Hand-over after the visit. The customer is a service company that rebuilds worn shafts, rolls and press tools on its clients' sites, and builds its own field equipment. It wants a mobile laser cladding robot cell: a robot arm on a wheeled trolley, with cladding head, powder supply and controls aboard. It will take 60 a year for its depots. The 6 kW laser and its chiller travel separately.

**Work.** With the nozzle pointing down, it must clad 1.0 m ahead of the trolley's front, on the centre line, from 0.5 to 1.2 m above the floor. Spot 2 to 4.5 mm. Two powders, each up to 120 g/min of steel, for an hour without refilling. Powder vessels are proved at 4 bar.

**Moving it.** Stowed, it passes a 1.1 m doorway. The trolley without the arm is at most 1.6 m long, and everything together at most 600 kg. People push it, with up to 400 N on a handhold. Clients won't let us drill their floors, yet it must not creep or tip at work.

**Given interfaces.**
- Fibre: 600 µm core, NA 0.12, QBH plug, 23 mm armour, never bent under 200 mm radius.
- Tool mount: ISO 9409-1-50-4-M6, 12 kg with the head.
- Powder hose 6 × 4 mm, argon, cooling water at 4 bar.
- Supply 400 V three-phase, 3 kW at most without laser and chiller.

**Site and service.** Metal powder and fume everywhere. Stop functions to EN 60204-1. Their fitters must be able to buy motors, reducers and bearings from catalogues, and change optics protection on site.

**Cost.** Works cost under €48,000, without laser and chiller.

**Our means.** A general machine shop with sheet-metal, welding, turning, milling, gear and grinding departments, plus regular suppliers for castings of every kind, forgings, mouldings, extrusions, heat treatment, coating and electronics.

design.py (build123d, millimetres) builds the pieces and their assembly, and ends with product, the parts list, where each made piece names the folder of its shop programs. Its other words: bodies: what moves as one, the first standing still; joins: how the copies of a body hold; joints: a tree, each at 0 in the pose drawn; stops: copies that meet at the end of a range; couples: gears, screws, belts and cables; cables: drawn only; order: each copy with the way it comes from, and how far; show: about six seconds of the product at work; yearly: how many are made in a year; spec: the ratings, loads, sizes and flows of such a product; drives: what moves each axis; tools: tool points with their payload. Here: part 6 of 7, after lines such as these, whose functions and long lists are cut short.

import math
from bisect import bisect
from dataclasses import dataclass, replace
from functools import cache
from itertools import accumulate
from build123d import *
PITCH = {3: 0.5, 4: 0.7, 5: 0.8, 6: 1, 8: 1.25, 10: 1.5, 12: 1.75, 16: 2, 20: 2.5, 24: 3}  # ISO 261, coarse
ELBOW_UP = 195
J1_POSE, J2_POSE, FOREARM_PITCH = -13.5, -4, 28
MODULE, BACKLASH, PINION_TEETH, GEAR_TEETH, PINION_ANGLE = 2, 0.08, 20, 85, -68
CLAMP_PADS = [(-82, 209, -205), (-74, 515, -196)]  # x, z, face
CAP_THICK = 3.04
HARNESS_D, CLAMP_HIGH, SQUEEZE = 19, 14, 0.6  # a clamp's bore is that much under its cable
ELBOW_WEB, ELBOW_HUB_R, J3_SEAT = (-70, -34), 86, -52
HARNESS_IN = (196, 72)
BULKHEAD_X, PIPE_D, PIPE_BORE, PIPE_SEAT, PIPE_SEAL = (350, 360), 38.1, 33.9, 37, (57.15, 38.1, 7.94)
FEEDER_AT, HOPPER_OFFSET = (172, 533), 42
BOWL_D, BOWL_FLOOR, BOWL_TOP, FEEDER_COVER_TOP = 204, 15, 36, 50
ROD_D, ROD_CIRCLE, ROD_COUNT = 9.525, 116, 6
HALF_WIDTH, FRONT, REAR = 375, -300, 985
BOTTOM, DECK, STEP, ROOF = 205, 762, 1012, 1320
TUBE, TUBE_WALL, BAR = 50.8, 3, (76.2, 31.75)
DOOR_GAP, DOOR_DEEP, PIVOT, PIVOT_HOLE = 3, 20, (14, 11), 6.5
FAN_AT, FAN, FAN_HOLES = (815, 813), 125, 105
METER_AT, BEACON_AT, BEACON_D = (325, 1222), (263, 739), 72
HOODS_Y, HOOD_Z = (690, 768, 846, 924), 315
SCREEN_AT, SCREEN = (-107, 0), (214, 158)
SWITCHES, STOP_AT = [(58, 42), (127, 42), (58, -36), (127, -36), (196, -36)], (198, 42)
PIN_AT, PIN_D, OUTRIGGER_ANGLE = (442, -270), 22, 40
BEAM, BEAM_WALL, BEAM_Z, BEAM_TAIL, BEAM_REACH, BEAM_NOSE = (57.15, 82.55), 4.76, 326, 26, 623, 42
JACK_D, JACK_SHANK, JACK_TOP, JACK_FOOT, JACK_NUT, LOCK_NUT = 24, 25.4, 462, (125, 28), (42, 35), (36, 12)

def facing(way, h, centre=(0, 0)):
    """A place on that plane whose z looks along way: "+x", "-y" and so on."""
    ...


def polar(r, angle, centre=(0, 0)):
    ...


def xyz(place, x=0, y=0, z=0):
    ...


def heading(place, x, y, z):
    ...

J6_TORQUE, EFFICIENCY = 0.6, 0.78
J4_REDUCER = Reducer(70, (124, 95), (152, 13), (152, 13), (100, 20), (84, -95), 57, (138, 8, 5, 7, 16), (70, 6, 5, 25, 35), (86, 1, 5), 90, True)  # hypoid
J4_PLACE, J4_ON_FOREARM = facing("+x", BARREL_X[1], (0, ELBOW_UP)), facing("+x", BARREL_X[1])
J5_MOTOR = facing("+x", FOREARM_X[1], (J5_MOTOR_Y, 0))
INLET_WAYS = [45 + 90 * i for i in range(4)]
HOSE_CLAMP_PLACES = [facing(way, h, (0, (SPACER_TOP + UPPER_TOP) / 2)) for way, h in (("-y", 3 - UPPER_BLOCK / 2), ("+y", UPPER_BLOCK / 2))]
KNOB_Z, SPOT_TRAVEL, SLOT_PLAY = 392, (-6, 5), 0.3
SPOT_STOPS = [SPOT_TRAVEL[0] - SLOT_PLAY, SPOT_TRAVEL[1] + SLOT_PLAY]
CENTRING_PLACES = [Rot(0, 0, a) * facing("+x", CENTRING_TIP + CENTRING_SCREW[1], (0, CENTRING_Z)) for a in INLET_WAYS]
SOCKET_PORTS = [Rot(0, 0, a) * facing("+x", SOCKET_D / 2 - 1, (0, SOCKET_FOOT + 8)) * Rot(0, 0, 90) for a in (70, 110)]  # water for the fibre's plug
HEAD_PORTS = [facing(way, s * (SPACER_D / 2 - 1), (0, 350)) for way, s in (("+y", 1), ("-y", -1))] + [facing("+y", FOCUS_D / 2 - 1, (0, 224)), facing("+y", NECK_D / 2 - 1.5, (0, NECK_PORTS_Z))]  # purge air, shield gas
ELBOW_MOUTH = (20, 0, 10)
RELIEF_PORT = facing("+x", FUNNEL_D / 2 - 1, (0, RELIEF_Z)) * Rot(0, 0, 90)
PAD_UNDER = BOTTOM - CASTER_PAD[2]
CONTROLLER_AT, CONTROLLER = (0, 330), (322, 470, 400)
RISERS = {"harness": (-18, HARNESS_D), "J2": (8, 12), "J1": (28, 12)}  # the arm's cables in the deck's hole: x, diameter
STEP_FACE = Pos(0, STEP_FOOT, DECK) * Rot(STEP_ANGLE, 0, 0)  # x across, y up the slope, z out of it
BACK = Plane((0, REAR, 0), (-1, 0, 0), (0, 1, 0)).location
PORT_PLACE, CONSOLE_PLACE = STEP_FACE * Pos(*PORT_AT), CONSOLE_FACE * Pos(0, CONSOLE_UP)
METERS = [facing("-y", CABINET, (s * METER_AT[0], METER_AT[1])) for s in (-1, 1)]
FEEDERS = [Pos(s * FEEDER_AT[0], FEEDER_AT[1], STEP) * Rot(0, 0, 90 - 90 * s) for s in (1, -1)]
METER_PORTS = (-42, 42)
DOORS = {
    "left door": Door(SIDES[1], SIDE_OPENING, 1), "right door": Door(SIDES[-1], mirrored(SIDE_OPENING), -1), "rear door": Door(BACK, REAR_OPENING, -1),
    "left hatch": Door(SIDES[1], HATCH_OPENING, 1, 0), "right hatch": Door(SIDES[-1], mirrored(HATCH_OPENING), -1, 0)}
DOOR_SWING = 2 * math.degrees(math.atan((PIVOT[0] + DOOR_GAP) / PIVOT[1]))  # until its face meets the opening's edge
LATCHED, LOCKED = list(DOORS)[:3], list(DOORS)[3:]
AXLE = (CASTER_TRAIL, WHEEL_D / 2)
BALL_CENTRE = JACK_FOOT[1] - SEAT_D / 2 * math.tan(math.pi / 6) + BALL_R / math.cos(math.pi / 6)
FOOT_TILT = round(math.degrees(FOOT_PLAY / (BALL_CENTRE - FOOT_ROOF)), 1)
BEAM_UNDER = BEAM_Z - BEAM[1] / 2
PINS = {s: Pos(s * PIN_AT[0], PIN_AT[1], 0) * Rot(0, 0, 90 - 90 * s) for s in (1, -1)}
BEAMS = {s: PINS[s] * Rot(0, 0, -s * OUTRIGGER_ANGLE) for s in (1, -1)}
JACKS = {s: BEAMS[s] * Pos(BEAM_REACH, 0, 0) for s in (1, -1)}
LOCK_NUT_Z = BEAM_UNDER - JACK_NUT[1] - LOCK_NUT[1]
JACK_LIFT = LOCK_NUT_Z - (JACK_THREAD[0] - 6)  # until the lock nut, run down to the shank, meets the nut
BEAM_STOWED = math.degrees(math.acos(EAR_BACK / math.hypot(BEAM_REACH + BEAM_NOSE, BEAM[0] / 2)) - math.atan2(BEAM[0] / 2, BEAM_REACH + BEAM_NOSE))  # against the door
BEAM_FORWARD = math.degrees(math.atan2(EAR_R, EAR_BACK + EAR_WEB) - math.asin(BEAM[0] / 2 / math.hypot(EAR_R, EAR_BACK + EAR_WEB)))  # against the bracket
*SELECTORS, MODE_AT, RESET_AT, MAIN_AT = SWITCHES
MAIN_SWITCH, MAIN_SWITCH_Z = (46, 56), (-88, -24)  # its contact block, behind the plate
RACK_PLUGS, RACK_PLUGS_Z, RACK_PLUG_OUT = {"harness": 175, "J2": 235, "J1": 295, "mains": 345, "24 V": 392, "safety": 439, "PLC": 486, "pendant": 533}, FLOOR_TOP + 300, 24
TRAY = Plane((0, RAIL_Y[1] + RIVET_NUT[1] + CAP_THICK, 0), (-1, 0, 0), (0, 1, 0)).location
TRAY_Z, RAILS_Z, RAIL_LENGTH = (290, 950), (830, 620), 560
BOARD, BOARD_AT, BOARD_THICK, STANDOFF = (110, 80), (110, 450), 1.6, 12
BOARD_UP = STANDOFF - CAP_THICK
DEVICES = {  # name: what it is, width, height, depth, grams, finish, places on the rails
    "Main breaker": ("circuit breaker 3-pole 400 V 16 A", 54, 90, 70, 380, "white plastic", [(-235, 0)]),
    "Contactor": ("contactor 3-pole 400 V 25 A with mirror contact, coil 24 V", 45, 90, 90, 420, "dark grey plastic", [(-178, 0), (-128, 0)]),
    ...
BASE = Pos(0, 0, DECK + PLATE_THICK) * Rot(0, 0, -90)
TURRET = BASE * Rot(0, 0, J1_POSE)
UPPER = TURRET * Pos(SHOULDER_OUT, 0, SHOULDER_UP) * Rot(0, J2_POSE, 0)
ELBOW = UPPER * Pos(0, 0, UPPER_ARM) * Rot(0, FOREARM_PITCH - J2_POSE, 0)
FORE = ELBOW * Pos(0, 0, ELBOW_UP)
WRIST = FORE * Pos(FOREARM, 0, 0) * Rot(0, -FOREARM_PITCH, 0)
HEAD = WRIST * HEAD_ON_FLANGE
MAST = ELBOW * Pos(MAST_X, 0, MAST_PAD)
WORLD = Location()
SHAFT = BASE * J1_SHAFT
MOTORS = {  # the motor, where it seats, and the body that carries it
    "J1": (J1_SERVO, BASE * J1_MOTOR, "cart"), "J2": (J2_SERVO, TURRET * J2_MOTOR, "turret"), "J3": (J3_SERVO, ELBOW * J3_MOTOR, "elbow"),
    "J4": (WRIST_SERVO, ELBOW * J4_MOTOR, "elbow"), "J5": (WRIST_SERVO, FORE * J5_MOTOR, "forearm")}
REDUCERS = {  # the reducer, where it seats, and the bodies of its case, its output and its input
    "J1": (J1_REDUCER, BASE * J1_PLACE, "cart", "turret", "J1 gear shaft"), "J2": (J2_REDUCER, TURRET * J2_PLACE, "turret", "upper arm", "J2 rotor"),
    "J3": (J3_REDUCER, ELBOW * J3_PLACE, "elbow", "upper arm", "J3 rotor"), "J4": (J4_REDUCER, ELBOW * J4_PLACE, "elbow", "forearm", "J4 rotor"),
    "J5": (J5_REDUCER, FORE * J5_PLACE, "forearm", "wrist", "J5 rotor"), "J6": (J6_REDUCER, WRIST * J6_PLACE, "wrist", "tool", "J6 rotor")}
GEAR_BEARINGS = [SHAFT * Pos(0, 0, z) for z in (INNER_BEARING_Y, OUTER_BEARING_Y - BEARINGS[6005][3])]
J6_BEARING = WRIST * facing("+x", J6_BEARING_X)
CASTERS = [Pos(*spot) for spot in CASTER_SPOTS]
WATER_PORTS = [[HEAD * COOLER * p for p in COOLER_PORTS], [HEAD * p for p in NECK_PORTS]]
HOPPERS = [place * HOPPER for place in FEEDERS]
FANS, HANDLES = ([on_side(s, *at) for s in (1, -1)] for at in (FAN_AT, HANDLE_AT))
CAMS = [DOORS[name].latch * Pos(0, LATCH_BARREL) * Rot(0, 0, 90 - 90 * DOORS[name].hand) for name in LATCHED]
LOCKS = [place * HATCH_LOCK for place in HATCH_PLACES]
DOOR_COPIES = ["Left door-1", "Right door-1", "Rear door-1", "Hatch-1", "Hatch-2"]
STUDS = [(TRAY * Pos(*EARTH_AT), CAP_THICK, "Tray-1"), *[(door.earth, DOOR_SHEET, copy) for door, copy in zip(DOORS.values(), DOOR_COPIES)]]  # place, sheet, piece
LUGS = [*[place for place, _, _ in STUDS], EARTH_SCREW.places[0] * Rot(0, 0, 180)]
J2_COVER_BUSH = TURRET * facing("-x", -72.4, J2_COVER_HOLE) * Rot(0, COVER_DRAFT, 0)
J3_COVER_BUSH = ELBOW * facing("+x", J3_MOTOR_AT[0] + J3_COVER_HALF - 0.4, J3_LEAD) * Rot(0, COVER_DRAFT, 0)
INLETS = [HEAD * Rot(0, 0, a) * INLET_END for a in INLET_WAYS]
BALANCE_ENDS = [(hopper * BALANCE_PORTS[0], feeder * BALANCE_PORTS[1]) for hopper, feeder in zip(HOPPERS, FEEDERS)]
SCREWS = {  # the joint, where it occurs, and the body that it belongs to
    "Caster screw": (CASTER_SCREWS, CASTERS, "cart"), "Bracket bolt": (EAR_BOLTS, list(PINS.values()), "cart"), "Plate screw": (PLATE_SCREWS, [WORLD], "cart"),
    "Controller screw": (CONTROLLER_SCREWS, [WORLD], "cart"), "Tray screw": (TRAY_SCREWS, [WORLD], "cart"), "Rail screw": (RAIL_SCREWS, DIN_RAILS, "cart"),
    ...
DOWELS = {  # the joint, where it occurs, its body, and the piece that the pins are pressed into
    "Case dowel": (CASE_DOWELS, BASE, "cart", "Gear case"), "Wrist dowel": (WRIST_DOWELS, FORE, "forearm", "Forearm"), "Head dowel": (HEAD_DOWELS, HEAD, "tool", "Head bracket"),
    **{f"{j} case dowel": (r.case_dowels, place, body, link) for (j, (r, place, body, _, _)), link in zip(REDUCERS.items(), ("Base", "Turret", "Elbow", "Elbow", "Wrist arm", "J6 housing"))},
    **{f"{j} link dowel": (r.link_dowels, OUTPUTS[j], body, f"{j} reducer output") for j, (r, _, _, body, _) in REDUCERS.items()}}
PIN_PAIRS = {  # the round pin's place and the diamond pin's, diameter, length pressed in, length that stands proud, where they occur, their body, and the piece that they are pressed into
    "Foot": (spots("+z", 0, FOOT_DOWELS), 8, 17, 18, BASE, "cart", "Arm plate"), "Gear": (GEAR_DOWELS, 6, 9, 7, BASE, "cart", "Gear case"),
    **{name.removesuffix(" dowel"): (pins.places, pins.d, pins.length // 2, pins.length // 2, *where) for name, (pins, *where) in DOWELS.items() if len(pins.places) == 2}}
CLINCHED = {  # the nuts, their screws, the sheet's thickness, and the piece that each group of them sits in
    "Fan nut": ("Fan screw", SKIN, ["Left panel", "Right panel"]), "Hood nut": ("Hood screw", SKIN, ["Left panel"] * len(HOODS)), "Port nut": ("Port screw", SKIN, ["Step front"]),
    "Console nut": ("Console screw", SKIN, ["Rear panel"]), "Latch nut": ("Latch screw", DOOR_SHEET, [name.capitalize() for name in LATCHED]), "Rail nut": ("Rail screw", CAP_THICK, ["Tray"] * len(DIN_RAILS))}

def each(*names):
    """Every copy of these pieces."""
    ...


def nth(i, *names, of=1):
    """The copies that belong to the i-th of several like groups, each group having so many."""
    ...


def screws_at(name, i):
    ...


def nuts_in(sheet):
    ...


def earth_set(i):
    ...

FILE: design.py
BODIES = {
    "cart": each("Floor"),
    "turret": each("Turret", "J2 cover", "Harness grommet", "Harness bracket", "Harness tie", "Screw plug-3", "Screw plug-4", "Grease seal-1", "Grease seal-2"),
    "upper arm": each("Upper arm", "J2 cap", "J3 cap", "Harness clamp", "J2 link washer", "J3 link washer"),
    "elbow": each("Elbow", "J3 cover", "J3 lead grommet", "J4 cover", "Rear plate", "Harness plug", "Mast foot", "Mast", "Saddle", "Saddle cheek",
                  "Screw plug-5", "Screw plug-6", "Grease seal-3", "J3 motor seal", "Pipe seal", "Elbow grommet"),
    "forearm": each("Forearm", "J4 pipe", "Side cover", "Wrist arm", "Wrist cover", "Coil case"),
    "wrist": each("J6 housing", "J6 seal", "J6 bearing outer", "J6 stator", "J6 brake", "J6 encoder", "Coil hub"),
    "tool": each("Tool flange", "Tool dowel", "Head bracket", "Main block", "Front strip", "Focus barrel", "Centring plate", "Window block", "Drawer", "Cover glass", "Lens", "Lower barrel", "Neck",
                 "Nozzle body", "Nozzle cone", "Inlet tube", "Inlet sleeve", "Collimator barrel", "Upper block", "Cooler", "Cooler seal", "Water fitting", "Socket flange", "Fibre socket", "Fibre lock", "Fibre", "Head fitting",
                 "Side plate", "Hose clamp", "Centring screw", "Inner cone", "Slide ring", "Glass seal", "Lens seal", "Powder fitting", "Socket fitting"),
    "collimator": each("Collimator cell", "Collimator lens", "Spot knob"),
    "J1 gear shaft": each("Gear shaft", "Gear", "Gear key", "Input key", "Case bearing inner", "Gear bearing inner"),
    "J1 rotor": each("Pinion", "Pinion washer"), "J2 rotor": [], "J3 rotor": [], "J4 rotor": [], "J5 rotor": each("Drive shaft", "Drive key"),
    "J6 rotor": each("J6 shaft", "J6 bearing inner", "J6 rotor", "J6 brake hub", "J6 encoder disc"),
    **{f"disc {i + 1}": nth(i, "Gearmotor shaft", "Disc", "Disc set screw") for i in range(2)},
    **{name: [f"{name.capitalize()}-1", f"Latch body-{i + 1}", *nuts_in(name.capitalize()), *earth_set(i + 1)] for i, name in enumerate(LATCHED)},
    **{f"{name} cam": nth(i, "Latch cam") for i, name in enumerate(LATCHED)},
    **{name: nth(i, "Hatch", "Lock body", "Hatch nut") + earth_set(i + 1 + len(LATCHED)) for i, name in enumerate(LOCKED)},
    **{f"{name} cam": nth(i, "Lock plug", "Lock cam") for i, name in enumerate(LOCKED)},
    **{f"fork {i + 1}": nth(i, "Caster fork") for i in range(4)}, **{f"wheel {i + 1}": nth(i, "Caster hub", "Caster tyre") for i in range(4)},
    **{f"outrigger {i + 1}": nth(i, "Beam", "Pivot boss", "Jack nut") for i in range(2)}, **{f"jack {i + 1}": nth(i, "Jack screw", "Ball washer", "Circlip") for i in range(2)},
    **{f"lock nut {i + 1}": nth(i, "Lock nut") for i in range(2)}, **{f"foot {i + 1}": nth(i, "Jack foot") for i in range(2)}}
for i, name in enumerate(LATCHED[:2]):
    BODIES[name] += nth(i, "Filter mat")
for name in DOORS:
    BODIES[name] += each(f"{name.capitalize()} seal")
for name, (_, _, body, _) in DOWELS.items():
    BODIES[body] += each(name)
for pair, (*_, body, _) in PIN_PAIRS.items():
    BODIES[body] += each(f"{pair} diamond pin")
for joint, (_, _, body) in MOTORS.items():
    BODIES[body] += each(f"{joint} stator", f"{joint} brake", f"{joint} encoder")
    BODIES[f"{joint} rotor"] += each(f"{joint} rotor")
for joint, (_, _, *bodies) in REDUCERS.items():
    for part, body in zip(("case", "output", "input"), bodies):
        BODIES[body] += each(f"{joint} reducer {part}")
for name, (_, frames, body) in SCREWS.items():
    for i in range(len(frames)):
        BODIES[body if isinstance(body, str) else body[i]] += screws_at(name, i)


def joined(kind, *pairs):
    return [[a, b, kind] for first, second in pairs for a in each(first) for b in each(second)]


DOOR_WALLS = ["Left panel", "Right panel", "Rear panel", "Left panel", "Right panel"]
JOINS = [
    # MAG welds, stitched along the skins, with seam sealant between the stitches, under the paint
    *joined("weld", ("Caster pad", "Floor"), ("Rail", "Floor"), ("Cross bar", "Top rail"), ("Left panel", "Floor"), ("Right panel", "Floor"), ("Bracket pad-1", "Left panel"), ("Bracket pad-2", "Right panel"),
            ("Bracket pad-1", "Post-1"), ("Bracket pad-2", "Post-2"), ("Front tie", "Bracket pad"),
            ("Deck", "Top rail"), ("Deck", "Step front"), ("Step front", "Step top"), ("Step top", "Cabinet wall"), ("Cabinet wall", "Roof"), ("Roof", "Rear panel"),
            *[(side, skin) for side in DOOR_WALLS[:2] for skin in ("Deck", "Step front", "Step top", "Cabinet wall", "Roof", "Rear panel")],
            *[(f"Post-{i + 1}", f"{rail}-{i % 2 + 1}") for i in range(4) for rail in ("Rail", "Top rail")],
            *[(copy, wall) for i, wall in enumerate(DOOR_WALLS) for copy in (*nth(i, "Door pivot", of=2), *nth(i, "Door catch"))],
            *[nth(i, piece, "Beam") for piece in ("Jack nut", "Pivot boss") for i in range(2)], ("Mast", "Mast foot"), ("Mast", "Saddle"), ("Saddle cheek", "Saddle")),
    *joined("press", ("Standoff", "Tray"), *[(f"Earth stud-{i + 1}", piece) for i, (_, _, piece) in enumerate(STUDS)], ("Foot dowel", "Arm plate"), *[nth(i, "Pivot pin", "Door pivot") for i in range(10)],
            *[(nut, sheet) for sheet in dict.fromkeys(piece for _, _, sheets in CLINCHED.values() for piece in sheets) for nut in nuts_in(sheet)],
            *[(f"Bracket dowel-{i + 1}", f"Bracket pad-{i // 2 + 1}") for i in range(4)], *[nth(i, "Shaft seal", "Bowl") for i in range(2)],
            *[(name, piece) for name, (*_, piece) in DOWELS.items()], ("Gear seal", "Base"), ("Gear", "Gear shaft"), ("Gear dowel", "Gear case"), ("Tool dowel", "Tool flange"),
            *[(f"{pair} diamond pin", piece) for pair, (*_, piece) in PIN_PAIRS.items()],
            ("Case bearing inner", "Gear shaft"), ("Gear bearing inner", "Gear shaft"), ("J6 bearing inner", "J6 shaft"), ("J6 seal", "J6 housing"), ("Pipe seal", "Rear plate"), ("Elbow grommet", "Elbow")),
    # retaining compound; all screws in the arm, the head and the feeders have thread locker, and the arm's covers and the gear case a liquid gasket
    *joined("glue", ("J4 pipe", "Forearm"), ("Drive shaft", "J5 rotor"), ("J6 bearing outer", "J6 housing"), *[(f"J6 {part}", "J6 housing") for part in ("stator", "brake", "encoder")], *[(f"J6 {part}", "J6 shaft") for part in ("rotor", "brake hub", "encoder disc")]),
    *joined("stake", *[(f"Rivet nut-{i + 1}", f"Post-{3 + i // 2}") for i in range(4)]),
    *joined("linked", ("Harness tie", "Harness bracket")),
    # the display comes bonded into its case, and the collimator into its cell; the mats have a self-adhesive rim, and the doors' seals are self-adhesive tape
    *joined("glue", ("Screen", "Touch panel"), ("Collimator lens", "Collimator cell"), *[(f"Filter mat-{i + 1}", DOOR_COPIES[i]) for i in range(2)],
            *[(f"{name.capitalize()} seal", door) for name, door in zip(DOORS, DOOR_COPIES)]),
    # silver brazed by torch
    *joined("solder", ("Neck", "Nozzle body"), ("Inlet tube", "Nozzle body"), *[nth(i, "Inlet sleeve", "Inlet tube") for i in range(4)]),
    *joined("snap", ("Grommet", "Port plate"), *[nth(i, "Circlip", "Jack screw") for i in range(2)], ("Harness grommet", "J2 cover"), ("J3 lead grommet", "J3 cover"),
            *[(f"{name}-{i + 1}", f"DIN rail-{row + 1}") for name, device in DEVICES.items() for i, (_, row) in enumerate(device[6])])]


def hinge(name, on, moves, place, **more):
    """About the z of a place."""
    return {"name": name, "type": "hinge", "on": on, "moves": moves, "at": xyz(place), "axis": heading(place, 0, 0, 1), **more}


def rated(joint):
    """What the motor gives at the joint, through its gearing."""
    torque = MOTORS[joint][0].torque if joint in MOTORS else J6_TORQUE
    return round(torque * REDUCERS[joint][0].ratio * (GEAR_TEETH / PINION_TEETH if joint == "J1" else 1) * EFFICIENCY)


# Ranges, peak torques and speeds are the bare arm's. The controller's zones keep it off the cart, the feeders and its own head, and its safe limit ends J1's turn.
# On this cart it also holds J1 to its rated torque and J2 to 800 N m, so that the cart neither slides nor lifts a wheel as the arm starts and stops.
# The brakes would bite harder than that, so an emergency stop first ramps J1 and J2 down, at 450 degrees/s2 at most
# If the mains fail there is no ramp, so on this cart the controller also holds J1, J2 and J3 to 5 degrees/s each; the show is quickened
ABOUT_X, ABOUT_Y = facing("+x", 0), facing("+y", 0)
ARM_AXES = {  # from body, to body, axis, range from the arm's zero, pose, the reducer's peak torque, speed
    "J1": ("cart", "turret", TURRET, (-170, 170), J1_POSE, 1290, 260), "J2": ("turret", "upper arm", UPPER * ABOUT_Y, (-90, 145), J2_POSE, 1500, 240),
    "J3": ("upper arm", "elbow", ELBOW * ABOUT_Y, (-270, 185), FOREARM_PITCH - J2_POSE, 612, 260), "J4": ("elbow", "forearm", FORE * J4_ON_FOREARM, (-190, 190), 0, 130, 430),
    "J5": ("forearm", "wrist", WRIST * ABOUT_Y, (-180, 180), -FOREARM_PITCH, 130, 450), "J6": ("wrist", "tool", WRIST * ABOUT_X, (-450, 450), 0, 66, 720)}
JACK_TURNS = round(360 * JACK_LIFT / PITCH[JACK_D])
OUTRIGGER_RANGE = [round(OUTRIGGER_ANGLE - BEAM_FORWARD, 1), round(OUTRIGGER_ANGLE + BEAM_STOWED, 1)]
JOINTS = [
    *[hinge(name, on, moves, place, range=[low - pose, high - pose]) for name, (on, moves, place, (low, high), pose, *_) in ARM_AXES.items()],
    hinge("J1 gear shaft", "cart", "J1 gear shaft", GEAR_BEARINGS[0]), hinge("J6 rotor", "wrist", "J6 rotor", J6_BEARING),
    *[hinge(f"{joint} rotor", body, f"{joint} rotor", place) for joint, (_, place, body) in MOTORS.items()],
    *[hinge(f"disc {i + 1}", "cart", f"disc {i + 1}", place) for i, place in enumerate(FEEDERS)],
    hinge("spot", "tool", "collimator", HEAD * Pos(0, 0, KNOB_Z), type="slide", range=SPOT_STOPS, holds_by=each("Spot knob", "Upper block")),
    # shut, every door is also held by its keeper's magnet
    *[hinge(name, "cart", name, door.pivots[0] * Pos(0, 0, -PIVOT[1]) * Rot(-90 * door.hand, 0, 0), range=[0, round(DOOR_SWING, 1)], holds_by="hand", after={f"{name} cam": 90}) for name, door in DOORS.items()],
    *[hinge(f"{name} cam", name, f"{name} cam", CAMS[i] * Rot(90 - 90 * DOORS[name].hand, 0, 0), holds_by=nth(i, "Latch body", "Latch cam")) for i, name in enumerate(LATCHED)],
    *[hinge(f"{name} cam", name, f"{name} cam", LOCKS[i], holds_by=nth(i, "Lock body", "Lock plug")) for i, name in enumerate(LOCKED)],
    *[hinge(f"swivel {i + 1}", "cart", f"fork {i + 1}", place * Pos(0, 0, PAD_UNDER)) for i, place in enumerate(CASTERS)],
    *[hinge(f"wheel {i + 1}", f"fork {i + 1}", f"wheel {i + 1}", place * facing("+x", 0, AXLE)) for i, place in enumerate(CASTERS)],
    *[hinge(f"outrigger {i + 1}", "cart", f"outrigger {i + 1}", PINS[s] * Pos(0, 0, BEAM_Z) * Rot(90 - 90 * s, 0, 0), range=OUTRIGGER_RANGE, holds_by=nth(i, "Outrigger bracket", "Pivot boss"),
            after={f"lock nut {i + 1}": -3600, f"jack {i + 1}": 3600}) for i, s in enumerate(PINS)],
    # a jack also goes 150 lower, for a sunken floor or to lift its caster; here it ends on the level floor
    *[hinge(f"jack {i + 1}", f"outrigger {i + 1}", f"jack {i + 1}", place * Pos(0, 0, BEAM_UNDER), type="screw", pitch=PITCH[JACK_D], range=[0, JACK_TURNS], holds_by=nth(i, "Jack screw", "Jack nut"),
            after={f"lock nut {i + 1}": -JACK_TURNS}) for i, place in enumerate(JACKS.values())],
    *[hinge(f"lock nut {i + 1}", f"jack {i + 1}", f"lock nut {i + 1}", place * Pos(0, 0, LOCK_NUT_Z), type="screw", pitch=PITCH[JACK_D], range=[-JACK_TURNS, 0], holds_by=nth(i, "Lock nut", "Jack nut"))
      for i, place in enumerate(JACKS.values())],
    *[hinge(f"foot {i + 1}", f"jack {i + 1}", f"foot {i + 1}", place * Pos(0, 0, BALL_CENTRE), type="ball", range=[-FOOT_TILT, FOOT_TILT], holds_by="load",
            after={f"lock nut {i + 1}": -3600, f"jack {i + 1}": 3600}) for i, place in enumerate(JACKS.values())]]
STOPS = [
    *[{"joint": name, "at": at, "between": [DOOR_COPIES[i], other]} for i, name in enumerate(DOORS) for at, other in ((0, f"Door catch-{i + 1}"), (round(DOOR_SWING, 1), f"{DOOR_WALLS[i]}-1"))],
    *[{"joint": f"outrigger {i + 1}", "at": at, "between": [f"Beam-{i + 1}", other]} for i in range(2) for at, other in zip(OUTRIGGER_RANGE, (f"Outrigger bracket-{i + 1}", DOOR_COPIES[i]))],
    *[{"joint": "spot", "at": at, "between": each("Spot knob", "Upper block")} for at in SPOT_STOPS],
    *[{"joint": f"{joint} {i + 1}", "at": at, "between": nth(i, "Lock nut", other)} for i in range(2)
      for joint, at, other in (("jack", JACK_TURNS, "Jack nut"), ("lock nut", 0, "Jack nut"), ("lock nut", -JACK_TURNS, "Jack screw"))]]
COUPLES = [
    *[{"follows": body, "drive": joint, "ratio": r.ratio, "between": each(f"{joint} reducer input", f"{joint} reducer {'case' if joint == 'J3' else 'output'}"), "unit": True} for joint, (r, _, _, _, body) in REDUCERS.items()],
    {"follows": "J1 rotor", "drive": "J1 gear shaft", "ratio": GEAR_TEETH / PINION_TEETH, "between": each("Pinion", "Gear")}]


# ---------------------------------------------------------------- order of assembly
def put(names, frame=WORLD, way=(0, 0, 1), travel=0):
    step = {"put": [copy for name in ([names] if isinstance(names, str) else names) for copy in ([name] if name[0] == "@" else each(name))]}
    return {**step, "from": heading(frame, *way), "travel": travel} if travel else step


def along(names, frame, *moves):
    return {**put(names), "path": [heading(frame, *move) for move in moves]}


def screw_in(name, only=None, travel=0):
    bolts, frames, _ = SCREWS[name]
    return [put(screws_at(name, i), frame * bolts.places[0], UP, travel or bolts.length + 5) for i, frame in enumerate(frames) if only in (None, i)]


def pin(name):
    pins, frame, *_ = DOWELS[name]
    return put([name, name.replace("dowel", "diamond pin")][:len(pins.places)], frame * pins.places[0], UP, pins.length)


def group(name, *steps):
    return {"group": name, "steps": list(steps)}


def press_nuts(sheet):
    return [put(nth(i, name, of=len(SCREWS[screw][0].places)), SCREWS[screw][1][i] * SCREWS[screw][0].places[0], DOWN, 10)
            for name, (screw, _, sheets) in CLINCHED.items() for i, piece in enumerate(sheets) if piece == sheet]


def earth_steps(i):
    return [put(copy, LUGS[i], way, 15) for copy, way in zip(earth_set(i), (DOWN, UP, UP, UP))]


def motor_parts(joint):
    return [f"{joint} {part}" for part in ("stator", "brake", "encoder", "rotor")]


def reducer_parts(joint):
    return [f"{joint} reducer {part}" for part in ("case", "output", "input")]


X, Y, UP, BACK_X, BACK_Y, DOWN = (1, 0, 0), (0, 1, 0), (0, 0, 1), (-1, 0, 0), (0, -1, 0), (0, 0, -1)
WALLS = [group(wall, put(wall), *press_nuts(wall), *[put(nth(i, "Door pivot", of=2), door.place, DOWN, 20) for i, door in enumerate(DOORS.values()) if DOOR_WALLS[i] == wall]) for wall in DOOR_WALLS[:3]]
BODY_STEPS = [
    put("Floor"), put("Caster pad", WORLD, DOWN, 30), put("Rail", travel=60), put("Post", travel=60), put("Top rail", travel=60), put("Cross bar", travel=60),
    put("Bracket pad-1", WORLD, X, 60), put("Bracket pad-2", WORLD, BACK_X, 60), put("Front tie", WORLD, BACK_Y, 60),
    *WALLS, put("@Left panel", WORLD, X, 60), put("@Right panel", WORLD, BACK_X, 60), put("Deck", WORLD, BACK_Y, 700),
    group("step front", put("Step front"), *press_nuts("Step front")), put("@step front", STEP_FACE, UP, 100),
    put("Cabinet wall", WORLD, BACK_Y, 60), put("Step top", travel=400), put("Roof", travel=80), put("@Rear panel", WORLD, Y, 200),
    *[along(nth(i, "Door catch"), door.catch, (30, 0, 0), (0, 0, 60)) for i, door in enumerate(DOORS.values())],
    *[put(nth(i, "Caster plate", "Caster fork", "Caster hub", "Caster tyre"), WORLD, DOWN, 200) for i in range(4)], *screw_in("Caster screw"),
    put("Arm plate", travel=60), *screw_in("Plate screw"),
    group("cable clamp", put("Cable clamp-1"), put("Cable clamp-2", WORLD, BACK_Y, 20), *screw_in("Pinch bolt"), put("Pinch nut", WORLD, BACK_Y, 20)),
    *[along(copies, WORLD, (0, 0, -100), (500, 0, 0)) for copies in ("@cable clamp", "Cable clamp screw")],
    put("Rivet nut", WORLD, Y, 20), *[along(copy, WORLD, (0, 0, 100), (0, 400, 0)) for copy in (*nth(len(STUDS), "Earth lug", "Earth lock washer"), "Earth screw")]]


def outrigger_steps(i, s):
    return [
        put(nth(i, "Bracket dowel", of=2), PINS[s], X, 40), put(nth(i, "Outrigger bracket"), PINS[s], X, 60), *screw_in("Bracket bolt", i),
        group(f"jack {i + 1}", put(nth(i, "Jack screw")), *[put(copy, WORLD, DOWN, 30) for copy in nth(i, "Ball washer", "Jack foot", "Circlip")], put(nth(i, "Lock nut"), travel=240)),
        group(f"outrigger {i + 1}", put(nth(i, "Beam")), put(nth(i, "Pivot boss"), travel=100), put(nth(i, "Jack nut"), WORLD, DOWN, 40), put(f"@jack {i + 1}", WORLD, DOWN, 230)),
        put(f"@outrigger {i + 1}", BEAMS[s], X, 120), put(nth(i, "Outrigger pin"), travel=140), *[put(copy, WORLD, DOWN, 20) for copy in nth(i, "Pin washer", "Pin nut")]]


def door_steps(i, name):
    door, pins = DOORS[name], nth(i, "Pivot pin", of=2)
    leaf = [put(DOOR_COPIES[i]), put(f"{name.capitalize()} seal", door.place, UP, 20)]
    if name in LATCHED:
        mat = [put(nth(i, "Filter mat"), door.place, DOWN, 30)] if door.wall != BACK else []
        latch = {**put(nth(i, "Latch body", "Latch cam"), door.place, UP, 40), "turn": {"at": xyz(CAMS[i]), "axis": heading(door.place, 0, 0, door.hand), "angle": 90}}
        steps = [group(name, *leaf, *press_nuts(name.capitalize()), *earth_steps(i + 1), *mat), put(f"@{name}", door.place, UP, 80), latch, *screw_in("Latch screw", i)]
    else:
        k = i - len(LATCHED)
        inside = lambda copies: along(copies, WORLD, heading(door.place, 0, 0, -90), (0, 700, 0))
        steps = [group(name, *leaf, *earth_steps(i + 1), put(nth(k, "Lock body", "Lock plug"), door.place, UP, 40), put(nth(k, "Hatch nut"), door.place, DOWN, 30)),
                 put(f"@{name}", door.place, UP, 60), inside(nth(k, "Lock cam")), inside(screws_at("Lock screw", k))]
    steps.insert(0, along(nth(i, "Pivot washer"), door.place, (0, 30, 0), (0, 0, 60)))
    for pin, pivot, rise in zip(pins, door.pivots, (-60, 60)):  # the pins go in from inside; the last two come through the console's opening
        x, _, z = xyz(pivot)
        way_out = [(-x, 0, 0), (0, 0, xyz(CONSOLE_PLACE)[2] - z - rise)] if door.wall == BACK else []
        steps.append(along(pin, WORLD, (0, 0, rise), heading(pivot, 0, 0, -120), *way_out, (0, 600, 0)))
    return steps


CONTROL_STEPS = [
    along(["Controller", "Controller lid", "Servo amplifier", "Main board"], WORLD, (0, 0, TUBE + 4), (620, 0, 0)),
    *[along(nth(i, "Controller screw", of=2), WORLD, (0, 0, 70), (s * 300, 0, 0)) for i, s in enumerate((1, -1))],
    *[step for i, name in enumerate(DOORS) if name != "rear door" for step in door_steps(i, name)],
    group("tray", put("Tray"), put("Standoff", TRAY, DOWN, 20), *press_nuts("Tray"), *earth_steps(0),
          put("DIN rail", TRAY, UP, 20), *screw_in("Rail screw"), put(list(DEVICES), TRAY, UP, 30), put("Output board", TRAY, UP, 30), *screw_in("Board screw")),
    put("@tray", TRAY, UP, 400), *screw_in("Tray screw"),
    *[put(nth(i, "Fan"), p, UP, 60) for i, p in enumerate(FANS)], *screw_in("Fan screw"),
    *[step for i, p in enumerate(HANDLES) for step in (
        put(nth(i, "Handle"), p, UP, 30), *[along(copies, WORLD, heading(p, 0, 0, -100), (0, 0, -120), (0, 400, 0)) for copies in (nth(i, "Handle plate"), screws_at("Handle screw", i))])],
    put("Connector", WORLD, X, 40), *screw_in("Hood screw"), *[put(nth(i, "Flow meter", "Meter knob"), p, UP, 40) for i, p in enumerate(METERS)], *screw_in("Meter screw"),
    put(["Beacon foot", "Green lamp", "Yellow lamp", "Red lamp", "Beacon cap"], travel=30), along("Beacon nut", WORLD, (0, 0, -300), (0, 400, 0)),
    *door_steps(2, "rear door"),
    group("console", put("Console plate"), put(["Touch panel", "Screen"], CONSOLE_PLACE, UP, 60), *screw_in("Screen screw"), put(["Selector", "Mode switch", "Reset switch", "Main switch"], CONSOLE_PLACE, UP, 60),
          put(["Stop switch", "Stop button"], CONSOLE_PLACE, UP, 60), put("Switch nut", CONSOLE_PLACE, DOWN, 60), put("Main switch block", CONSOLE_PLACE, DOWN, 40)),
    put("@console", CONSOLE_PLACE, UP, 80), *screw_in("Console screw"),
    put("Port plate", PORT_PLACE, UP, 30), *screw_in("Port screw"), put("Grommet", PORT_PLACE, UP, 30)]


def feeder_steps(i, place):
    (powder_out, gas_in), (lower_seal, upper_seal) = nth(i, "Feeder fitting", of=2), nth(i, "Hopper seal", of=2)
    return [
        group(f"bowl {i + 1}", put(nth(i, "Bowl")), put(nth(i, "Shaft seal"), travel=40), put(nth(i, "Gearmotor", "Gearmotor shaft"), WORLD, DOWN, 40), *screw_in("Gearmotor screw", i), put(gas_in, WORLD, DOWN, 30),
              group(f"disc {i + 1}", put(nth(i, "Disc")), put(nth(i, "Disc set screw"), place, X, 70)), put(f"@disc {i + 1}", travel=40), *screw_in("Disc screw", i), put(nth(i, "Cover seal"), travel=20)),
        put(f"@bowl {i + 1}", travel=160), along(screws_at("Bowl screw", i), WORLD, (0, 0, -160), (0, 600, 0)),
        group(f"hopper {i + 1}", put(nth(i, "Feeder cover")), put(nth(i, "Shoe", of=2), travel=30), put(nth(i, "Shoe pad", of=2), travel=20), put(nth(i, "Outlet seal", "Funnel seal"), travel=10), put(nth(i, "Outlet"), travel=30), *screw_in("Outlet screw", i),
              put(powder_out, travel=30), put(nth(i, "Funnel"), travel=60), *screw_in("Funnel screw", i), put(nth(i, "Relief valve"), HOPPERS[i] * RELIEF_PORT, UP, 20), put(lower_seal, travel=340), put(nth(i, "Hopper"), travel=340),
              put(nth(i, "Cage rod", of=ROD_COUNT), travel=320), put(upper_seal, travel=40), put(nth(i, "Top ring"), travel=40), *screw_in("Ring screw", i),
              group(f"lid {i + 1}", put(nth(i, "Lid")), put(nth(i, "Lid seal"), WORLD, DOWN, 20)), put(f"@lid {i + 1}", travel=30)),
        put(f"@hopper {i + 1}", travel=60), *screw_in("Feeder cover screw", i), *[put(copy, at, UP, 20) for copy, at in zip(nth(i, "Balance fitting", of=2), BALANCE_ENDS[i])]]


BASE_STEPS = [
    put(["Foot dowel", "Foot diamond pin"], travel=30), put("Base", travel=60), *screw_in("Foot screw"), pin("J1 case dowel"), put(reducer_parts("J1"), travel=120), *screw_in("J1 case screw"), put("Gear seal", BASE, BACK_Y, 20),
    group("gear case", put("Gear case"), pin("Case dowel"), put("Motor seal", BASE, Y, 10), put(motor_parts("J1"), BASE, Y, 60), *screw_in("J1 motor screw"), put("Pinion", BASE, BACK_Y, 50),
          put("Pinion washer", BASE, BACK_Y, 20), *screw_in("Pinion screw"), put(["Gear dowel", "Gear diamond pin"], BASE, BACK_Y, 20)),
    put("@gear case", BASE, BACK_Y, 180), *screw_in("Gear case screw", travel=70),
    group("gear shaft", put("Gear shaft"), put(["Case bearing inner", "Case bearing outer"], SHAFT, UP, 110), put(["Gear key", "Input key"], SHAFT, X, 30), put("Gear", SHAFT, DOWN, 70),
          put(["Gear bearing inner", "Gear bearing outer"], SHAFT, DOWN, 20)),
    put("@gear shaft", BASE, BACK_Y, 150), put("Gear cover", BASE, BACK_Y, 60), *screw_in("Gear cover screw", travel=40), put(["Breather", "Screw plug-1", "Screw plug-2"], BASE, BACK_Y, 20),
    put("Battery box", BASE, Y, 90), *screw_in("Battery screw"), put("Front cover", BASE, X, 30), *screw_in("Front cover screw", travel=70)]
SHOULDER_STEPS = [
    pin("J1 link dowel"), put("Turret", travel=30), *screw_in("J1 link screw", travel=60), put("Screw plug-3", TURRET, X, 30), put("Screw plug-4", travel=30),
    pin("J2 case dowel"), group("J2 reducer", put(reducer_parts("J2")), put("Grease seal-1", TURRET, Y, 20)), put("@J2 reducer", TURRET, BACK_Y, 80), *screw_in("J2 case screw", travel=60),
    put("Grease seal-2", TURRET, Y, 20), put(motor_parts("J2"), TURRET, Y, 60), *screw_in("J2 motor screw", travel=170),
    group("J2 cover", put("J2 cover"), put("Harness grommet", J2_COVER_BUSH, BACK_X, 100)), put("@J2 cover", TURRET, Y, 190), *screw_in("J2 cover screw", travel=60),
    put("Harness bracket", TURRET, BACK_Y, 40), *screw_in("Harness bracket screw"), {**put("Harness tie"), "in_place": "tied"},
    pin("J2 link dowel"), put("Upper arm", UPPER, BACK_Y, 40), put("J2 link washer", UPPER, BACK_Y, 70), *screw_in("J2 link screw", travel=110),
    group("elbow", put("Elbow"), put("Screw plug-5", ELBOW, DOWN, 20), put("Screw plug-6", ELBOW, BACK_X, 20), put("Elbow grommet", ELBOW, BACK_X, 20), pin("J3 case dowel"), pin("J4 case dowel"),
          group("J3 reducer", put(reducer_parts("J3")), put("Grease seal-3", ELBOW, Y, 20)), put("@J3 reducer", ELBOW, BACK_Y, 40), *screw_in("J3 case screw", travel=60),
          put("J3 motor seal", ELBOW, Y, 20), put(motor_parts("J3"), ELBOW, Y, 60), *screw_in("J3 motor screw", travel=160),
          put(reducer_parts("J4"), ELBOW, X, 110), *screw_in("J4 case screw"), put(motor_parts("J4"), ELBOW, Y, 110), *screw_in("J4 motor screw", travel=110), pin("J3 link dowel")),
    put("@elbow", ELBOW, Y, 40), put("J3 link washer", UPPER, BACK_Y, 80), *screw_in("J3 link screw", travel=110), put(["J2 cap", "J3 cap"], UPPER, BACK_Y, 30), *screw_in("Cap screw")]
WRIST_STEPS = [
    pin("J4 link dowel"), put("Forearm", FORE, X, 30), *screw_in("J4 link screw", travel=190), put("J4 pipe", FORE, BACK_X, 270), pin("Wrist dowel"),
    group("wrist arm", put("Wrist arm"), pin("J5 case dowel"), put(reducer_parts("J5"), FORE, Y, 50), *screw_in("J5 case screw"),
          group("J5 motor", put(motor_parts("J5")), put("Drive shaft", FORE, X, 30), put("Drive key", FORE * J5_MOTOR, X, 30)), put("@J5 motor", FORE, BACK_X, 130), *screw_in("J5 motor screw", travel=110)),
    put("@wrist arm", FORE, X, 130), *screw_in("Wrist screw", travel=30),
    group("J6", put("J6 housing"), pin("J6 case dowel"), group("J6 shaft", put("J6 shaft"), put(["J6 bearing inner", "J6 bearing outer"], WRIST, BACK_X, 20)), put("@J6 shaft", WRIST, X, 50), put("J6 seal", WRIST, BACK_X, 60),
          put([*motor_parts("J6"), "J6 brake hub", "J6 encoder disc"], WRIST, X, 50), put(reducer_parts("J6"), WRIST, X, 30), *screw_in("J6 case screw"),
          pin("J6 link dowel"), group("tool flange", put("Tool flange"), put("Tool dowel", WRIST, X, 20)), put("@tool flange", WRIST, X, 20), *screw_in("J6 link screw", travel=30)),
    pin("J5 link dowel"), put("@J6", FORE, Y, 30), *screw_in("J5 link screw", travel=60), put(["Coil case", "Coil hub"], FORE, BACK_Y, 50)]

COVER_STEPS = [
    put("Wrist cover", FORE, BACK_Y, 20), *screw_in("Wrist cover screw"), put("Side cover", FORE, BACK_Y, 40), *screw_in("Side cover screw", travel=40),
    group("J3 cover", put("J3 cover"), put("J3 lead grommet", J3_COVER_BUSH, BACK_X, 40)), put("@J3 cover", ELBOW, Y, 180), *screw_in("J3 cover screw"),
    put("J4 cover", ELBOW, Y, 90), *screw_in("J4 cover screw", travel=70), put("Rear plate", ELBOW, BACK_X, 20), *screw_in("Rear plate screw"), put("Pipe seal", ELBOW, BACK_X, 20),
    put("Harness plug", ELBOW, BACK_Y, 30), *screw_in("Plug screw"), *[put(nth(i, "Harness clamp", of=2), UPPER, BACK_Y, 30) for i in range(2)], *screw_in("Clamp screw"),
    group("mast", put("Mast foot"), put("Mast", MAST, UP, 20), put("Saddle", MAST, UP, 20), put("Saddle cheek-1", MAST, Y, 20), put("Saddle cheek-2", MAST, BACK_Y, 20)),
    put("@mast", MAST, UP, 30), *screw_in("Mast screw")]
HEAD_STEPS = [
    put("Head bracket", HEAD, X, 20), *screw_in("Tool screw", travel=40), pin("Head dowel"),
    group("head", put("Focus barrel"), put("Centring plate", HEAD, DOWN, 20), *[put(copy, HEAD * p, UP, 35) for copy, p in zip(each("Centring screw"), CENTRING_PLACES)],
          put("Window block", HEAD, DOWN, 20), put("Lower barrel", HEAD, DOWN, 20), *screw_in("Lower screw", travel=100),
          group("drawer", put("Drawer"), *[put(name, HEAD, UP, 20) for name in ("Glass seal", "Cover glass", "Slide ring")]), put("@drawer", HEAD, X, 90), *screw_in("Drawer screw"),
          put("Lens", HEAD, UP, 20), put("Lens seal", HEAD, UP, 20), put("Main block", HEAD, UP, 20), *screw_in("Focus screw", travel=110), put("Front strip", HEAD, X, 20), *screw_in("Strip screw"),
          put("Side plate", HEAD, BACK_Y, 20), *screw_in("Side plate screw"),
          put("Collimator barrel", HEAD, UP, 20), put("Upper block", HEAD, UP, 20), *screw_in("Tie screw"), put(["Collimator cell", "Collimator lens"], HEAD, UP, 70), put("Spot knob", HEAD, X, 30),
          *[put(copy, HEAD * p, UP, 30) for i, p in enumerate(HOSE_CLAMP_PLACES) for copy in nth(i, "Hose clamp", of=2)], *screw_in("Hose clamp screw"),
          group("cooler", put("Cooler"), put("Cooler seal", HEAD, BACK_Y, 10), put(nth(0, "Water fitting", of=2), HEAD, Y, 20)), put("@cooler", HEAD, Y, 20), *screw_in("Cooler screw"),
          put("Socket flange", HEAD, UP, 20), *screw_in("Socket screw"),
          group("nozzle", put("Nozzle body"), put("Neck", HEAD, UP, 30), *[put(nth(i, "Inlet tube"), HEAD * Rot(0, 0, a), X, 20) for i, a in enumerate(INLET_WAYS)],
                *[put(copy, p, UP, 20) for i, p in enumerate(INLETS) for copy in nth(i, "Inlet sleeve", "Powder fitting")], put("Inner cone", HEAD, DOWN, 20), put("Nozzle cone", HEAD, DOWN, 50)),
          put("@nozzle", HEAD, DOWN, 130), *[put(copy, p, UP, 30) for copy, p in zip(nth(1, "Water fitting", of=2), WATER_PORTS[1])],
          *[put(copy, HEAD * p, UP, 40) for copy, p in zip(each("Head fitting"), HEAD_PORTS)]),
    put("@head", HEAD, X, 30), *screw_in("Head screw", travel=120), put(["Fibre socket", "Fibre lock", "Fibre"], HEAD, UP, 20),
    *[put(copy, HEAD * p, UP, 20) for copy, p in zip(each("Socket fitting"), SOCKET_PORTS)]]
ORDER = [
    *BODY_STEPS, *[step for i, s in enumerate(PINS) for step in outrigger_steps(i, s)], *[step for i, place in enumerate(FEEDERS) for step in feeder_steps(i, place)], *CONTROL_STEPS,
    *BASE_STEPS, *SHOULDER_STEPS, *WRIST_STEPS, *COVER_STEPS, *HEAD_STEPS]


# ---------------------------------------------------------------- cables
FRAMES = {"cart": WORLD, "turret": TURRET, "upper arm": UPPER, "elbow": ELBOW, "forearm": FORE, "wrist": WRIST}


def on(body, *points, frame=None):
    """Points (x, y, z) or (x, y, z, way) of a cable, in a link's own coordinates."""
    frame = frame or FRAMES[body]
    return [(body, xyz(frame, *p[:3]), heading(frame, *p[3]) if len(p) > 3 else None) for p in points]


def cable(d, *runs, finish="black rubber"):
    """Where no way is given, a cable heads from the point before to the point after."""
    points = [p for run in runs for p in run]
    ways = [Vector(*(way or Vector(*points[min(i + 1, len(points) - 1)][1]) - Vector(*points[max(i - 1, 0)][1]))).normalized() for i, (_, _, way) in enumerate(points)]
    return {"d": d, "finish": finish, "through": [[body, at, [round(v, 4) for v in way]] for (body, at, _), way in zip(points, ways)]}


def tray(*points):
    return on("cart", *points, frame=TRAY)


def terminal(name, end, across=0, deep=30, copy=0, leaving=False):
    """A terminal on the top (end 1) or the bottom (-1) of a device on the rails."""
    _, _, high, *_, places = DEVICES[name]
    x, row = places[copy]
    return tray((x + across, RAILS_Z[row] + end * high / 2, deep, (0, end if leaving else -end, 0)))


def lead(*where, **more):
    return terminal(*where, **more, leaving=True)


def jumper(d, start, lane, end, finish="black rubber"):
    """From one terminal to another, along a lane between, above or below the rows."""
    (u0, _, w0), (u1, _, w1) = (xyz(TRAY.inverse(), *run[0][1]) for run in (start, end))
    way, bend = math.copysign(1, u1 - u0), min(abs(u1 - u0) / 2, 30)
    return cable(d, start, tray(*dict.fromkeys([(u0 + way * bend, lane, (w0 + w1) / 2, (way, 0, 0)), (u1 - way * bend, lane, (w0 + w1) / 2, (way, 0, 0))])), end, finish=finish)


def connector(i, z=0):
    return on("cart", (HALF_WIDTH - 14, HOODS_Y[i], HOOD_Z + z, BACK_X))


def console(x, y, deep):
    return on("cart", (x, y, -deep, UP), frame=CONSOLE_PLACE)


def board(x, y, leaving=False):
    return tray((BOARD_AT[0] + x, BOARD_AT[1] + y, BOARD_UP + 6, (0, math.copysign(1, y) * (1 if leaving else -1), 0)))


def fitting(place, leaving=False):
    return on("cart", (0, 0, 22, UP if leaving else DOWN), frame=place)


def lug(i):
    """Into an earth lug; those on the doors have a slack loop by the hinge."""
    if 0 < i <= len(DOORS):
        return on(list(DOORS)[i - 1], (0, -85, 30), (0, -45, 4, Y), (0, -18, 2.5, Y), frame=LUGS[i])
    return on("cart", (0, -18, 2.5, Y), frame=LUGS[i])


def rack(plug, leaving=False):
    return on("cart", (CONTROLLER_AT[0] + CONTROLLER[0] / 2 + RACK_PLUG_OUT, RACK_PLUGS[plug], RACK_PLUGS_Z, X if leaving else BACK_X))


def from_rack(plug):
    """From the controller's lid, over its top, and up through the clamp and the deck."""
    (x, _), y = RISERS[plug], RACK_PLUGS[plug]
    return rack(plug, True) + on("cart", (250, y, RACK_PLUGS_Z + 68, UP), (185, y - 15, 655, BACK_X), (x + 65, 35, 668), (x, 0, 738, UP), (x, 0, 790, UP))


def to_rack(plug, out, high):
    return on("cart", (out, 585, high, BACK_Y), (235, RACK_PLUGS[plug], RACK_PLUGS_Z + 55, DOWN)) + rack(plug)


def to_switch(start, at, shift=0):
    """From the top of a device to a switch on the console."""
    x, y = at
    return cable(3, start, on("cart", (-x / 2 - 50 - shift, 790 - y / 4, 1030)), on("cart", (x + shift, y, -90, UP), frame=CONSOLE_PLACE), console(x + shift, y, 37))


def main_switch(across, leaving=False):
    points = [(MAIN_AT[0] + across, MAIN_AT[1], MAIN_SWITCH_Z[0] + CAP_THICK - behind, DOWN if leaving else UP) for behind in (20, 0)]
    return on("cart", *points[::-1 if leaving else 1], frame=CONSOLE_PLACE)


def socket(joint, end):
    servo, place, body = MOTORS[joint]
    return on(body, (0, 0, 0, DOWN), frame=place * servo.mouth(end))


EARTH_WIRE = "#b8c820 rubber"
CLAMP_WAYS = [(x, face - CLAMP_HIGH, z + s * 20, UP) for x, z, face in CLAMP_PADS for s in (-1, 1)]
FROM_PLUG = lambda dx, dz: on("elbow", (HARNESS_IN[0] + dx, ELBOW_WEB[0], HARNESS_IN[1] + dz, Y), (HARNESS_IN[0] + dx, -52, HARNESS_IN[1] + dz, Y))


def through_j4(angle):
    """Up from the plug's room, and along the outside of the pipe at this angle; a bow behind the reducer gives what J4's twist takes."""
    y, z = polar((PIPE_D + J4_REDUCER.hollow) / 4, angle)
    return on("elbow", (160, y - 6, 84), (134, y, 122, UP), (121, y, ELBOW_UP + z - 22, UP), (143, y, ELBOW_UP + z, X)) + on("forearm", (250, y, z, X), (298, y, z, X))


# Rails, and what hangs on them:
# 400 V three-phase, 16 A, and earth: connector 1, main switch, main breaker, two contactors in series, the controller's mains plug.
#   With the main switch off, only its own shrouded terminals are live; the terminal strip carries earth and 0 V.
#   The earth terminals bond the tray, the frame and all five doors; the arm is earthed through its motor cables.
#   Amplifier axes 1 and 2 (12 and 20 A peak): the J1 and J2 cables, each with power, 24 V brake and encoder cores, to a keyed socket on the motor.
#   Axes 3 to 6 (8, 3, 3 and 2 A peak): the arm harness to the elbow's plug, then one such cable to each motor; J6's goes through the coil in the wrist.
#   The encoders also hang on the 6 V battery in the base. The amplifier opens each brake from the switched brake rail.
# 400 V two-phase, 2 A, from the main breaker: the power supply.
# 24 V, 20 A (30 A for 4 s), from the power supply through 4 mm2 to the circuit protector. Its channels, with their settings and cores:
#   each feeder drive 10 A, 1.5 mm2; brake rail 4 A, 0.75 mm2; the controller's main board 2 A, 0.75 mm2; safety relays and contactor coils 2 A, 0.5 mm2;
#   PLC, touch panel and shield gas 2 A, 0.5 mm2; output board, with lamps and valves, 2 A, 0.5 mm2; both fans 1 A, 0.25 mm2.
#   Both fans blow in through their filters, and the air leaves through the mats behind the louvres.
#   Safety relay 1 takes the stop button's two contacts, in series with the pendant's. The stop is of category 1 (EN 60204-1 9.2.2).
#   Its four instant contacts drop the laser's enable, the feeder drives and, through the safety plug, both channels of the controller's stop input: the arm is at rest within 1 s.
#   After 1.5 s two delayed contacts each drop a contactor and a channel of the safe torque off, and two in series cut the brake rail, so that all six brakes close.
#   Safety relay 2 takes the two channels of the site's gate or light curtain, and its contacts lie in series with the first's, instant with instant and delayed with delayed.
#   Neither closes by itself: each waits for the reset switch, which lies in series with the contactors' mirror contacts.
#   With the mode key at teach, the enabling relay (the pendant's three-position switch) bridges relay 2 for the arm alone, and the key's third contact
#   holds the controller to 250 mm/s. The laser's enable and the feeders always pass through relay 2.
#   The two selectors are inputs of the PLC. Its outputs drive the output board, and that the three lamps and the two gas valves; its analogue output sets the shield gas.
#   Connector 2 goes to the laser and its chiller, connector 3 to the teach pendant and the guard, connector 4 takes the argon.
# The hose set to the head (powder with its four-way splitter, gas and water) is laid on site, over the mast, and is left out; its powder hoses lie in the head's hose clamps
CABLES = [
    cable(10, connector(0), tray((-318, 365, 30, Y), (-318, 900, 40, Y), (-240, 1000, 40, X), (60, 1000, 40, X)), main_switch(-11)),
    cable(4, connector(0, -16), tray((-300, 310, 45), (-230, 420, 40), (-215, 540, 20, Y)), terminal("Terminals", -1, -15, 20), finish=EARTH_WIRE),
    cable(3, lead("Terminals", -1, -45, 15), tray((-267, 560, 8, BACK_X)), lug(0), finish=EARTH_WIRE),
    cable(3, lead("Terminals", -1, -37, 15), tray((-237, 400, 20, BACK_Y)), on("cart", (170, 850, 260, DOWN)), lug(len(STUDS)), finish=EARTH_WIRE),
    *[cable(3, lead("Terminals", -1, 30 + 8 * i, 15), tray((-175 + 8 * i, 430, 25, BACK_Y), (-190 + 8 * i, 380, -10, DOWN)), on("cart", (s * 120, 605, 340, (s, 0, 0)), (s * 300, 590, 310)), lug(1 + i), finish=EARTH_WIRE)
      for i, s in enumerate((1, -1))],
    cable(3, lead("Terminals", -1, -29, 15), tray((-229, 500, 30, BACK_Y)), on("cart", (290, 900, 330, Y)), lug(3), finish=EARTH_WIRE),
    *[cable(3, lead("Terminals", 1, 8 + 8 * i, 15), tray((-150 + 8 * i, 700 - 8 * i, 25), (-58, 740 - 8 * i, -5, DOWN)), on("cart", (s * 130, 600, 765), (s * 290, 595, 775)), lug(1 + len(LATCHED) + i), finish=EARTH_WIRE)
      for i, s in enumerate((1, -1))],
    cable(8, main_switch(11, True), tray((90, 985, 22, BACK_X), (-190, 985, 22, BACK_X), (-235, 935, 30, BACK_Y)), terminal("Main breaker", 1)),
    jumper(8, lead("Main breaker", -1, 5), 755, terminal("Contactor", -1)),
    jumper(8, lead("Contactor", 1, -5, 45), 905, terminal("Contactor", 1, 5, 45, 1)),
    cable(8, lead("Contactor", -1, copy=1), tray((-95, 745, 34, X), (-62, 736, 0, DOWN)), on("cart", (110, 630, 735, X)), to_rack("mains", 200, 725)),
    jumper(5, lead("Main breaker", -1, -15, 45), 715, terminal("Power supply", -1, -30, 65)),
    jumper(5, lead("Power supply", -1, -18, 78), 700, terminal("Terminals", 1, 30, 20)),
    jumper(7, lead("Power supply", 1, 10, 60), 925, terminal("Circuit protector", 1, -10, 60)),
    *[jumper(5, lead("Circuit protector", -1, -15, 55 + 12 * i), 738 - 12 * i, terminal("Feeder drive", 1, 0, 55, i)) for i in range(2)],
    *[jumper(d, lead("Circuit protector", -1, 10, deep), 758, terminal("Safety relay", -1, -5, deep)) for d, deep in ((4, 14), (5, 24))],  # the relays' supply, and the brake rail
    jumper(4, lead("Circuit protector", -1, 15, 40), 745, terminal("PLC", -1, -45, 40)),
    cable(5, lead("Circuit protector", -1, -15, 22), tray((-18, 748, 22), (-38, 738, 0, DOWN)), on("cart", (100, 618, 712, X)), to_rack("24 V", 190, 700)),
    cable(7, lead("Safety relay", -1, 15, 30), tray((105, 735, 28, X), (138, 722, 0, DOWN)), on("cart", (-80, 622, 690, X), (110, 622, 684, X)), to_rack("safety", 180, 675)),
    *[jumper(3, lead("Safety relay", 1, -18, 22 + 8 * i), 935 + 6 * i, terminal("Contactor", 1, 15, 22 + 8 * i, 1 - i)) for i in range(2)],  # coil and mirror contact
    *[jumper(4, lead("PLC", -1, u, 50), 700 + 8 * i, terminal("Feeder drive", 1, 10, 70, i)) for i, u in enumerate((-20, -30))],
    *[jumper(3, lead("Safety relay", -1, -14 + 8 * i, 48), 714 + 6 * i, terminal("Feeder drive", 1, 12, 40, i)) for i in range(2)],
    cable(4, connector(1, 16), tray((-250, 355, 125), (20, 540, 150), (66, 720, 95)), terminal("Safety relay", -1, 6, 78)),
    cable(4, connector(2, 16), tray((-240, 375, 150), (5, 555, 160), (54, 720, 95)), terminal("Safety relay", -1, -6, 78)),
    jumper(4, lead("Safety relay", 1, 5, 12), 915, terminal("PLC", 1, -48, 12)),
    cable(4, connector(2, -16), tray((-235, 340, 175), (15, 550, 175), (102, 720, 100)), terminal("Safety relay", -1, 0, 78, 1)),
    jumper(7, lead("Safety relay", 1, 0, 40, 1), 908, terminal("Safety relay", 1, -5, 40)),  # supply, and the contacts in series
    jumper(5, lead("Enabling relay", 1, 0, 14), 705, terminal("Safety relay", -1, -5, 14, 1)),
    cable(4, connector(2, -24), tray((-225, 325, 160), (-20, 480, 110)), terminal("Enabling relay", -1, 0, 70)),
    cable(5, lead("Safety relay", 1, 0, 60), on("cart", (-90, 765, 1020), (-150, 775, 1130)), console(*STOP_AT, 42)),
    cable(6, lead("PLC", 1, 0, 48), on("cart", (-170, 745, 1020), (-SCREEN_AT[0], 835, 1160)), console(*SCREEN_AT, 36)),
    *[to_switch(lead("PLC", 1, -40 + 7 * i, 48), at) for i, at in enumerate(SELECTORS)],
    *[to_switch(lead("Safety relay", 1, 14, 72, i), RESET_AT, 8 * i - 4) for i in range(2)],
    to_switch(lead("Safety relay", 1, -14, 72, 1), MODE_AT),
    cable(6, lead("PLC", -1, -20, 25), tray((156, 714, -5, DOWN)), on("cart", (-80, 610, 668, X), (110, 610, 660, X)), to_rack("PLC", 170, 650)),
    cable(5, lead("PLC", -1, 0, 45), tray((150, 680, 60), (150, 580, 30, BACK_Y), (140, 525, 18)), board(25, 40)),
    cable(4, lead("PLC", -1, 48, 30), terminal("Shield gas valve", 1, -10, 50)),
    cable(4, lead("Circuit protector", -1, 0, 32), tray((33, 680, 26, BACK_Y), (33, 560, 14, BACK_Y)), board(-35, 40)),
    *[cable(3, board(x, -40, True), tray((BOARD_AT[0] + x + 20, 385 - 10 * i, 20, X), (195 + 10 * i, 450, 20, Y), (190 + 10 * i, 500, 20)), terminal("Gas valve", -1, 8, 20, i)) for i, x in enumerate((20, 0))],
    cable(5, board(-25, -40, True), tray((50, 380, 20, BACK_X), (-110, 480, 140), (-263, 800, 130, Y)), on("cart", (*BEACON_AT, 1150, UP), (*BEACON_AT, ROOF - 14, UP))),
    *[cable(3, lead("Circuit protector", 1, 8 - 4 * s, 76), on("cart", (s * 120, 800, 930, (s, 0, 0)), (s * 290, FAN_AT[0], FAN_AT[1] + 50), (s * (HALF_WIDTH - 38), FAN_AT[0], FAN_AT[1] + 40, (s, 0, 0)))) for s in (1, -1)],
    *[cable(6, lead("Feeder drive", 1, -10, 25, i), tray((-60 + 20 * i, 725, -5, DOWN)), on("cart", (s * 120, 580, 790), (s * FEEDER_AT[0], FEEDER_AT[1], STEP - 135, UP))) for i, s in enumerate((1, -1))],
    cable(6, connector(1), tray((-250, 340, 110), (60, 520, 140), (190, 720, 70)), terminal("PLC", -1, 20, 45)),
    cable(6, connector(2), tray((-240, 360, 130), (-200, 380, 10, DOWN)), on("cart", (215, 600, 400), (235, RACK_PLUGS["pendant"], RACK_PLUGS_Z - 50, UP)), rack("pendant")),
    # argon: connector 4, regulator, valves, flow meters, feeders; the shield gas goes to the port on the step
    *[cable(6, connector(3, 12 - 24 * i), tray((-200, 320 - 10 * i, 230), (20 + 110 * i, 400, 140), (x, 520, 60)), terminal(name, -1, -10, 48), finish="blue plastic")
      for i, (name, x) in enumerate((("Regulator", 50), ("Shield gas valve", 225)))],
    *[jumper(6, lead("Regulator", -1, 10, 22 + 14 * i), 555 - 12 * i, terminal("Gas valve", -1, -6, 30, i), "blue plastic") for i in range(2)],
    cable(6, lead("Shield gas valve", 1, 0, 25), tray((205, 725, 35), (165, 738, -5, DOWN)), on("cart", (-215, 500, 800)), on("cart", (0, 0, -1, UP), frame=PORT_PLACE), finish="blue plastic"),
    *[cable(6, on("cart", (*ELBOW_MOUTH, X), frame=top), on("cart", (-BOWL_D / 2 - 16, 6, 200, DOWN), frame=place), on("cart", (*ELBOW_MOUTH, BACK_X), frame=foot), finish="clear")
      for place, (top, foot) in zip(FEEDERS, BALANCE_ENDS)],
    *[cable(6, lead("Gas valve", 1, 0, 25, i), tray((120 + 60 * i, 730, 100), (140 - 60 * s, 900, 135, Y)), on("cart", (s * 290, 730, 1140)), on("cart", (0, METER_PORTS[0], -16, UP), frame=METERS[1 - i]), finish="blue plastic")
      for i, s in enumerate((1, -1))],
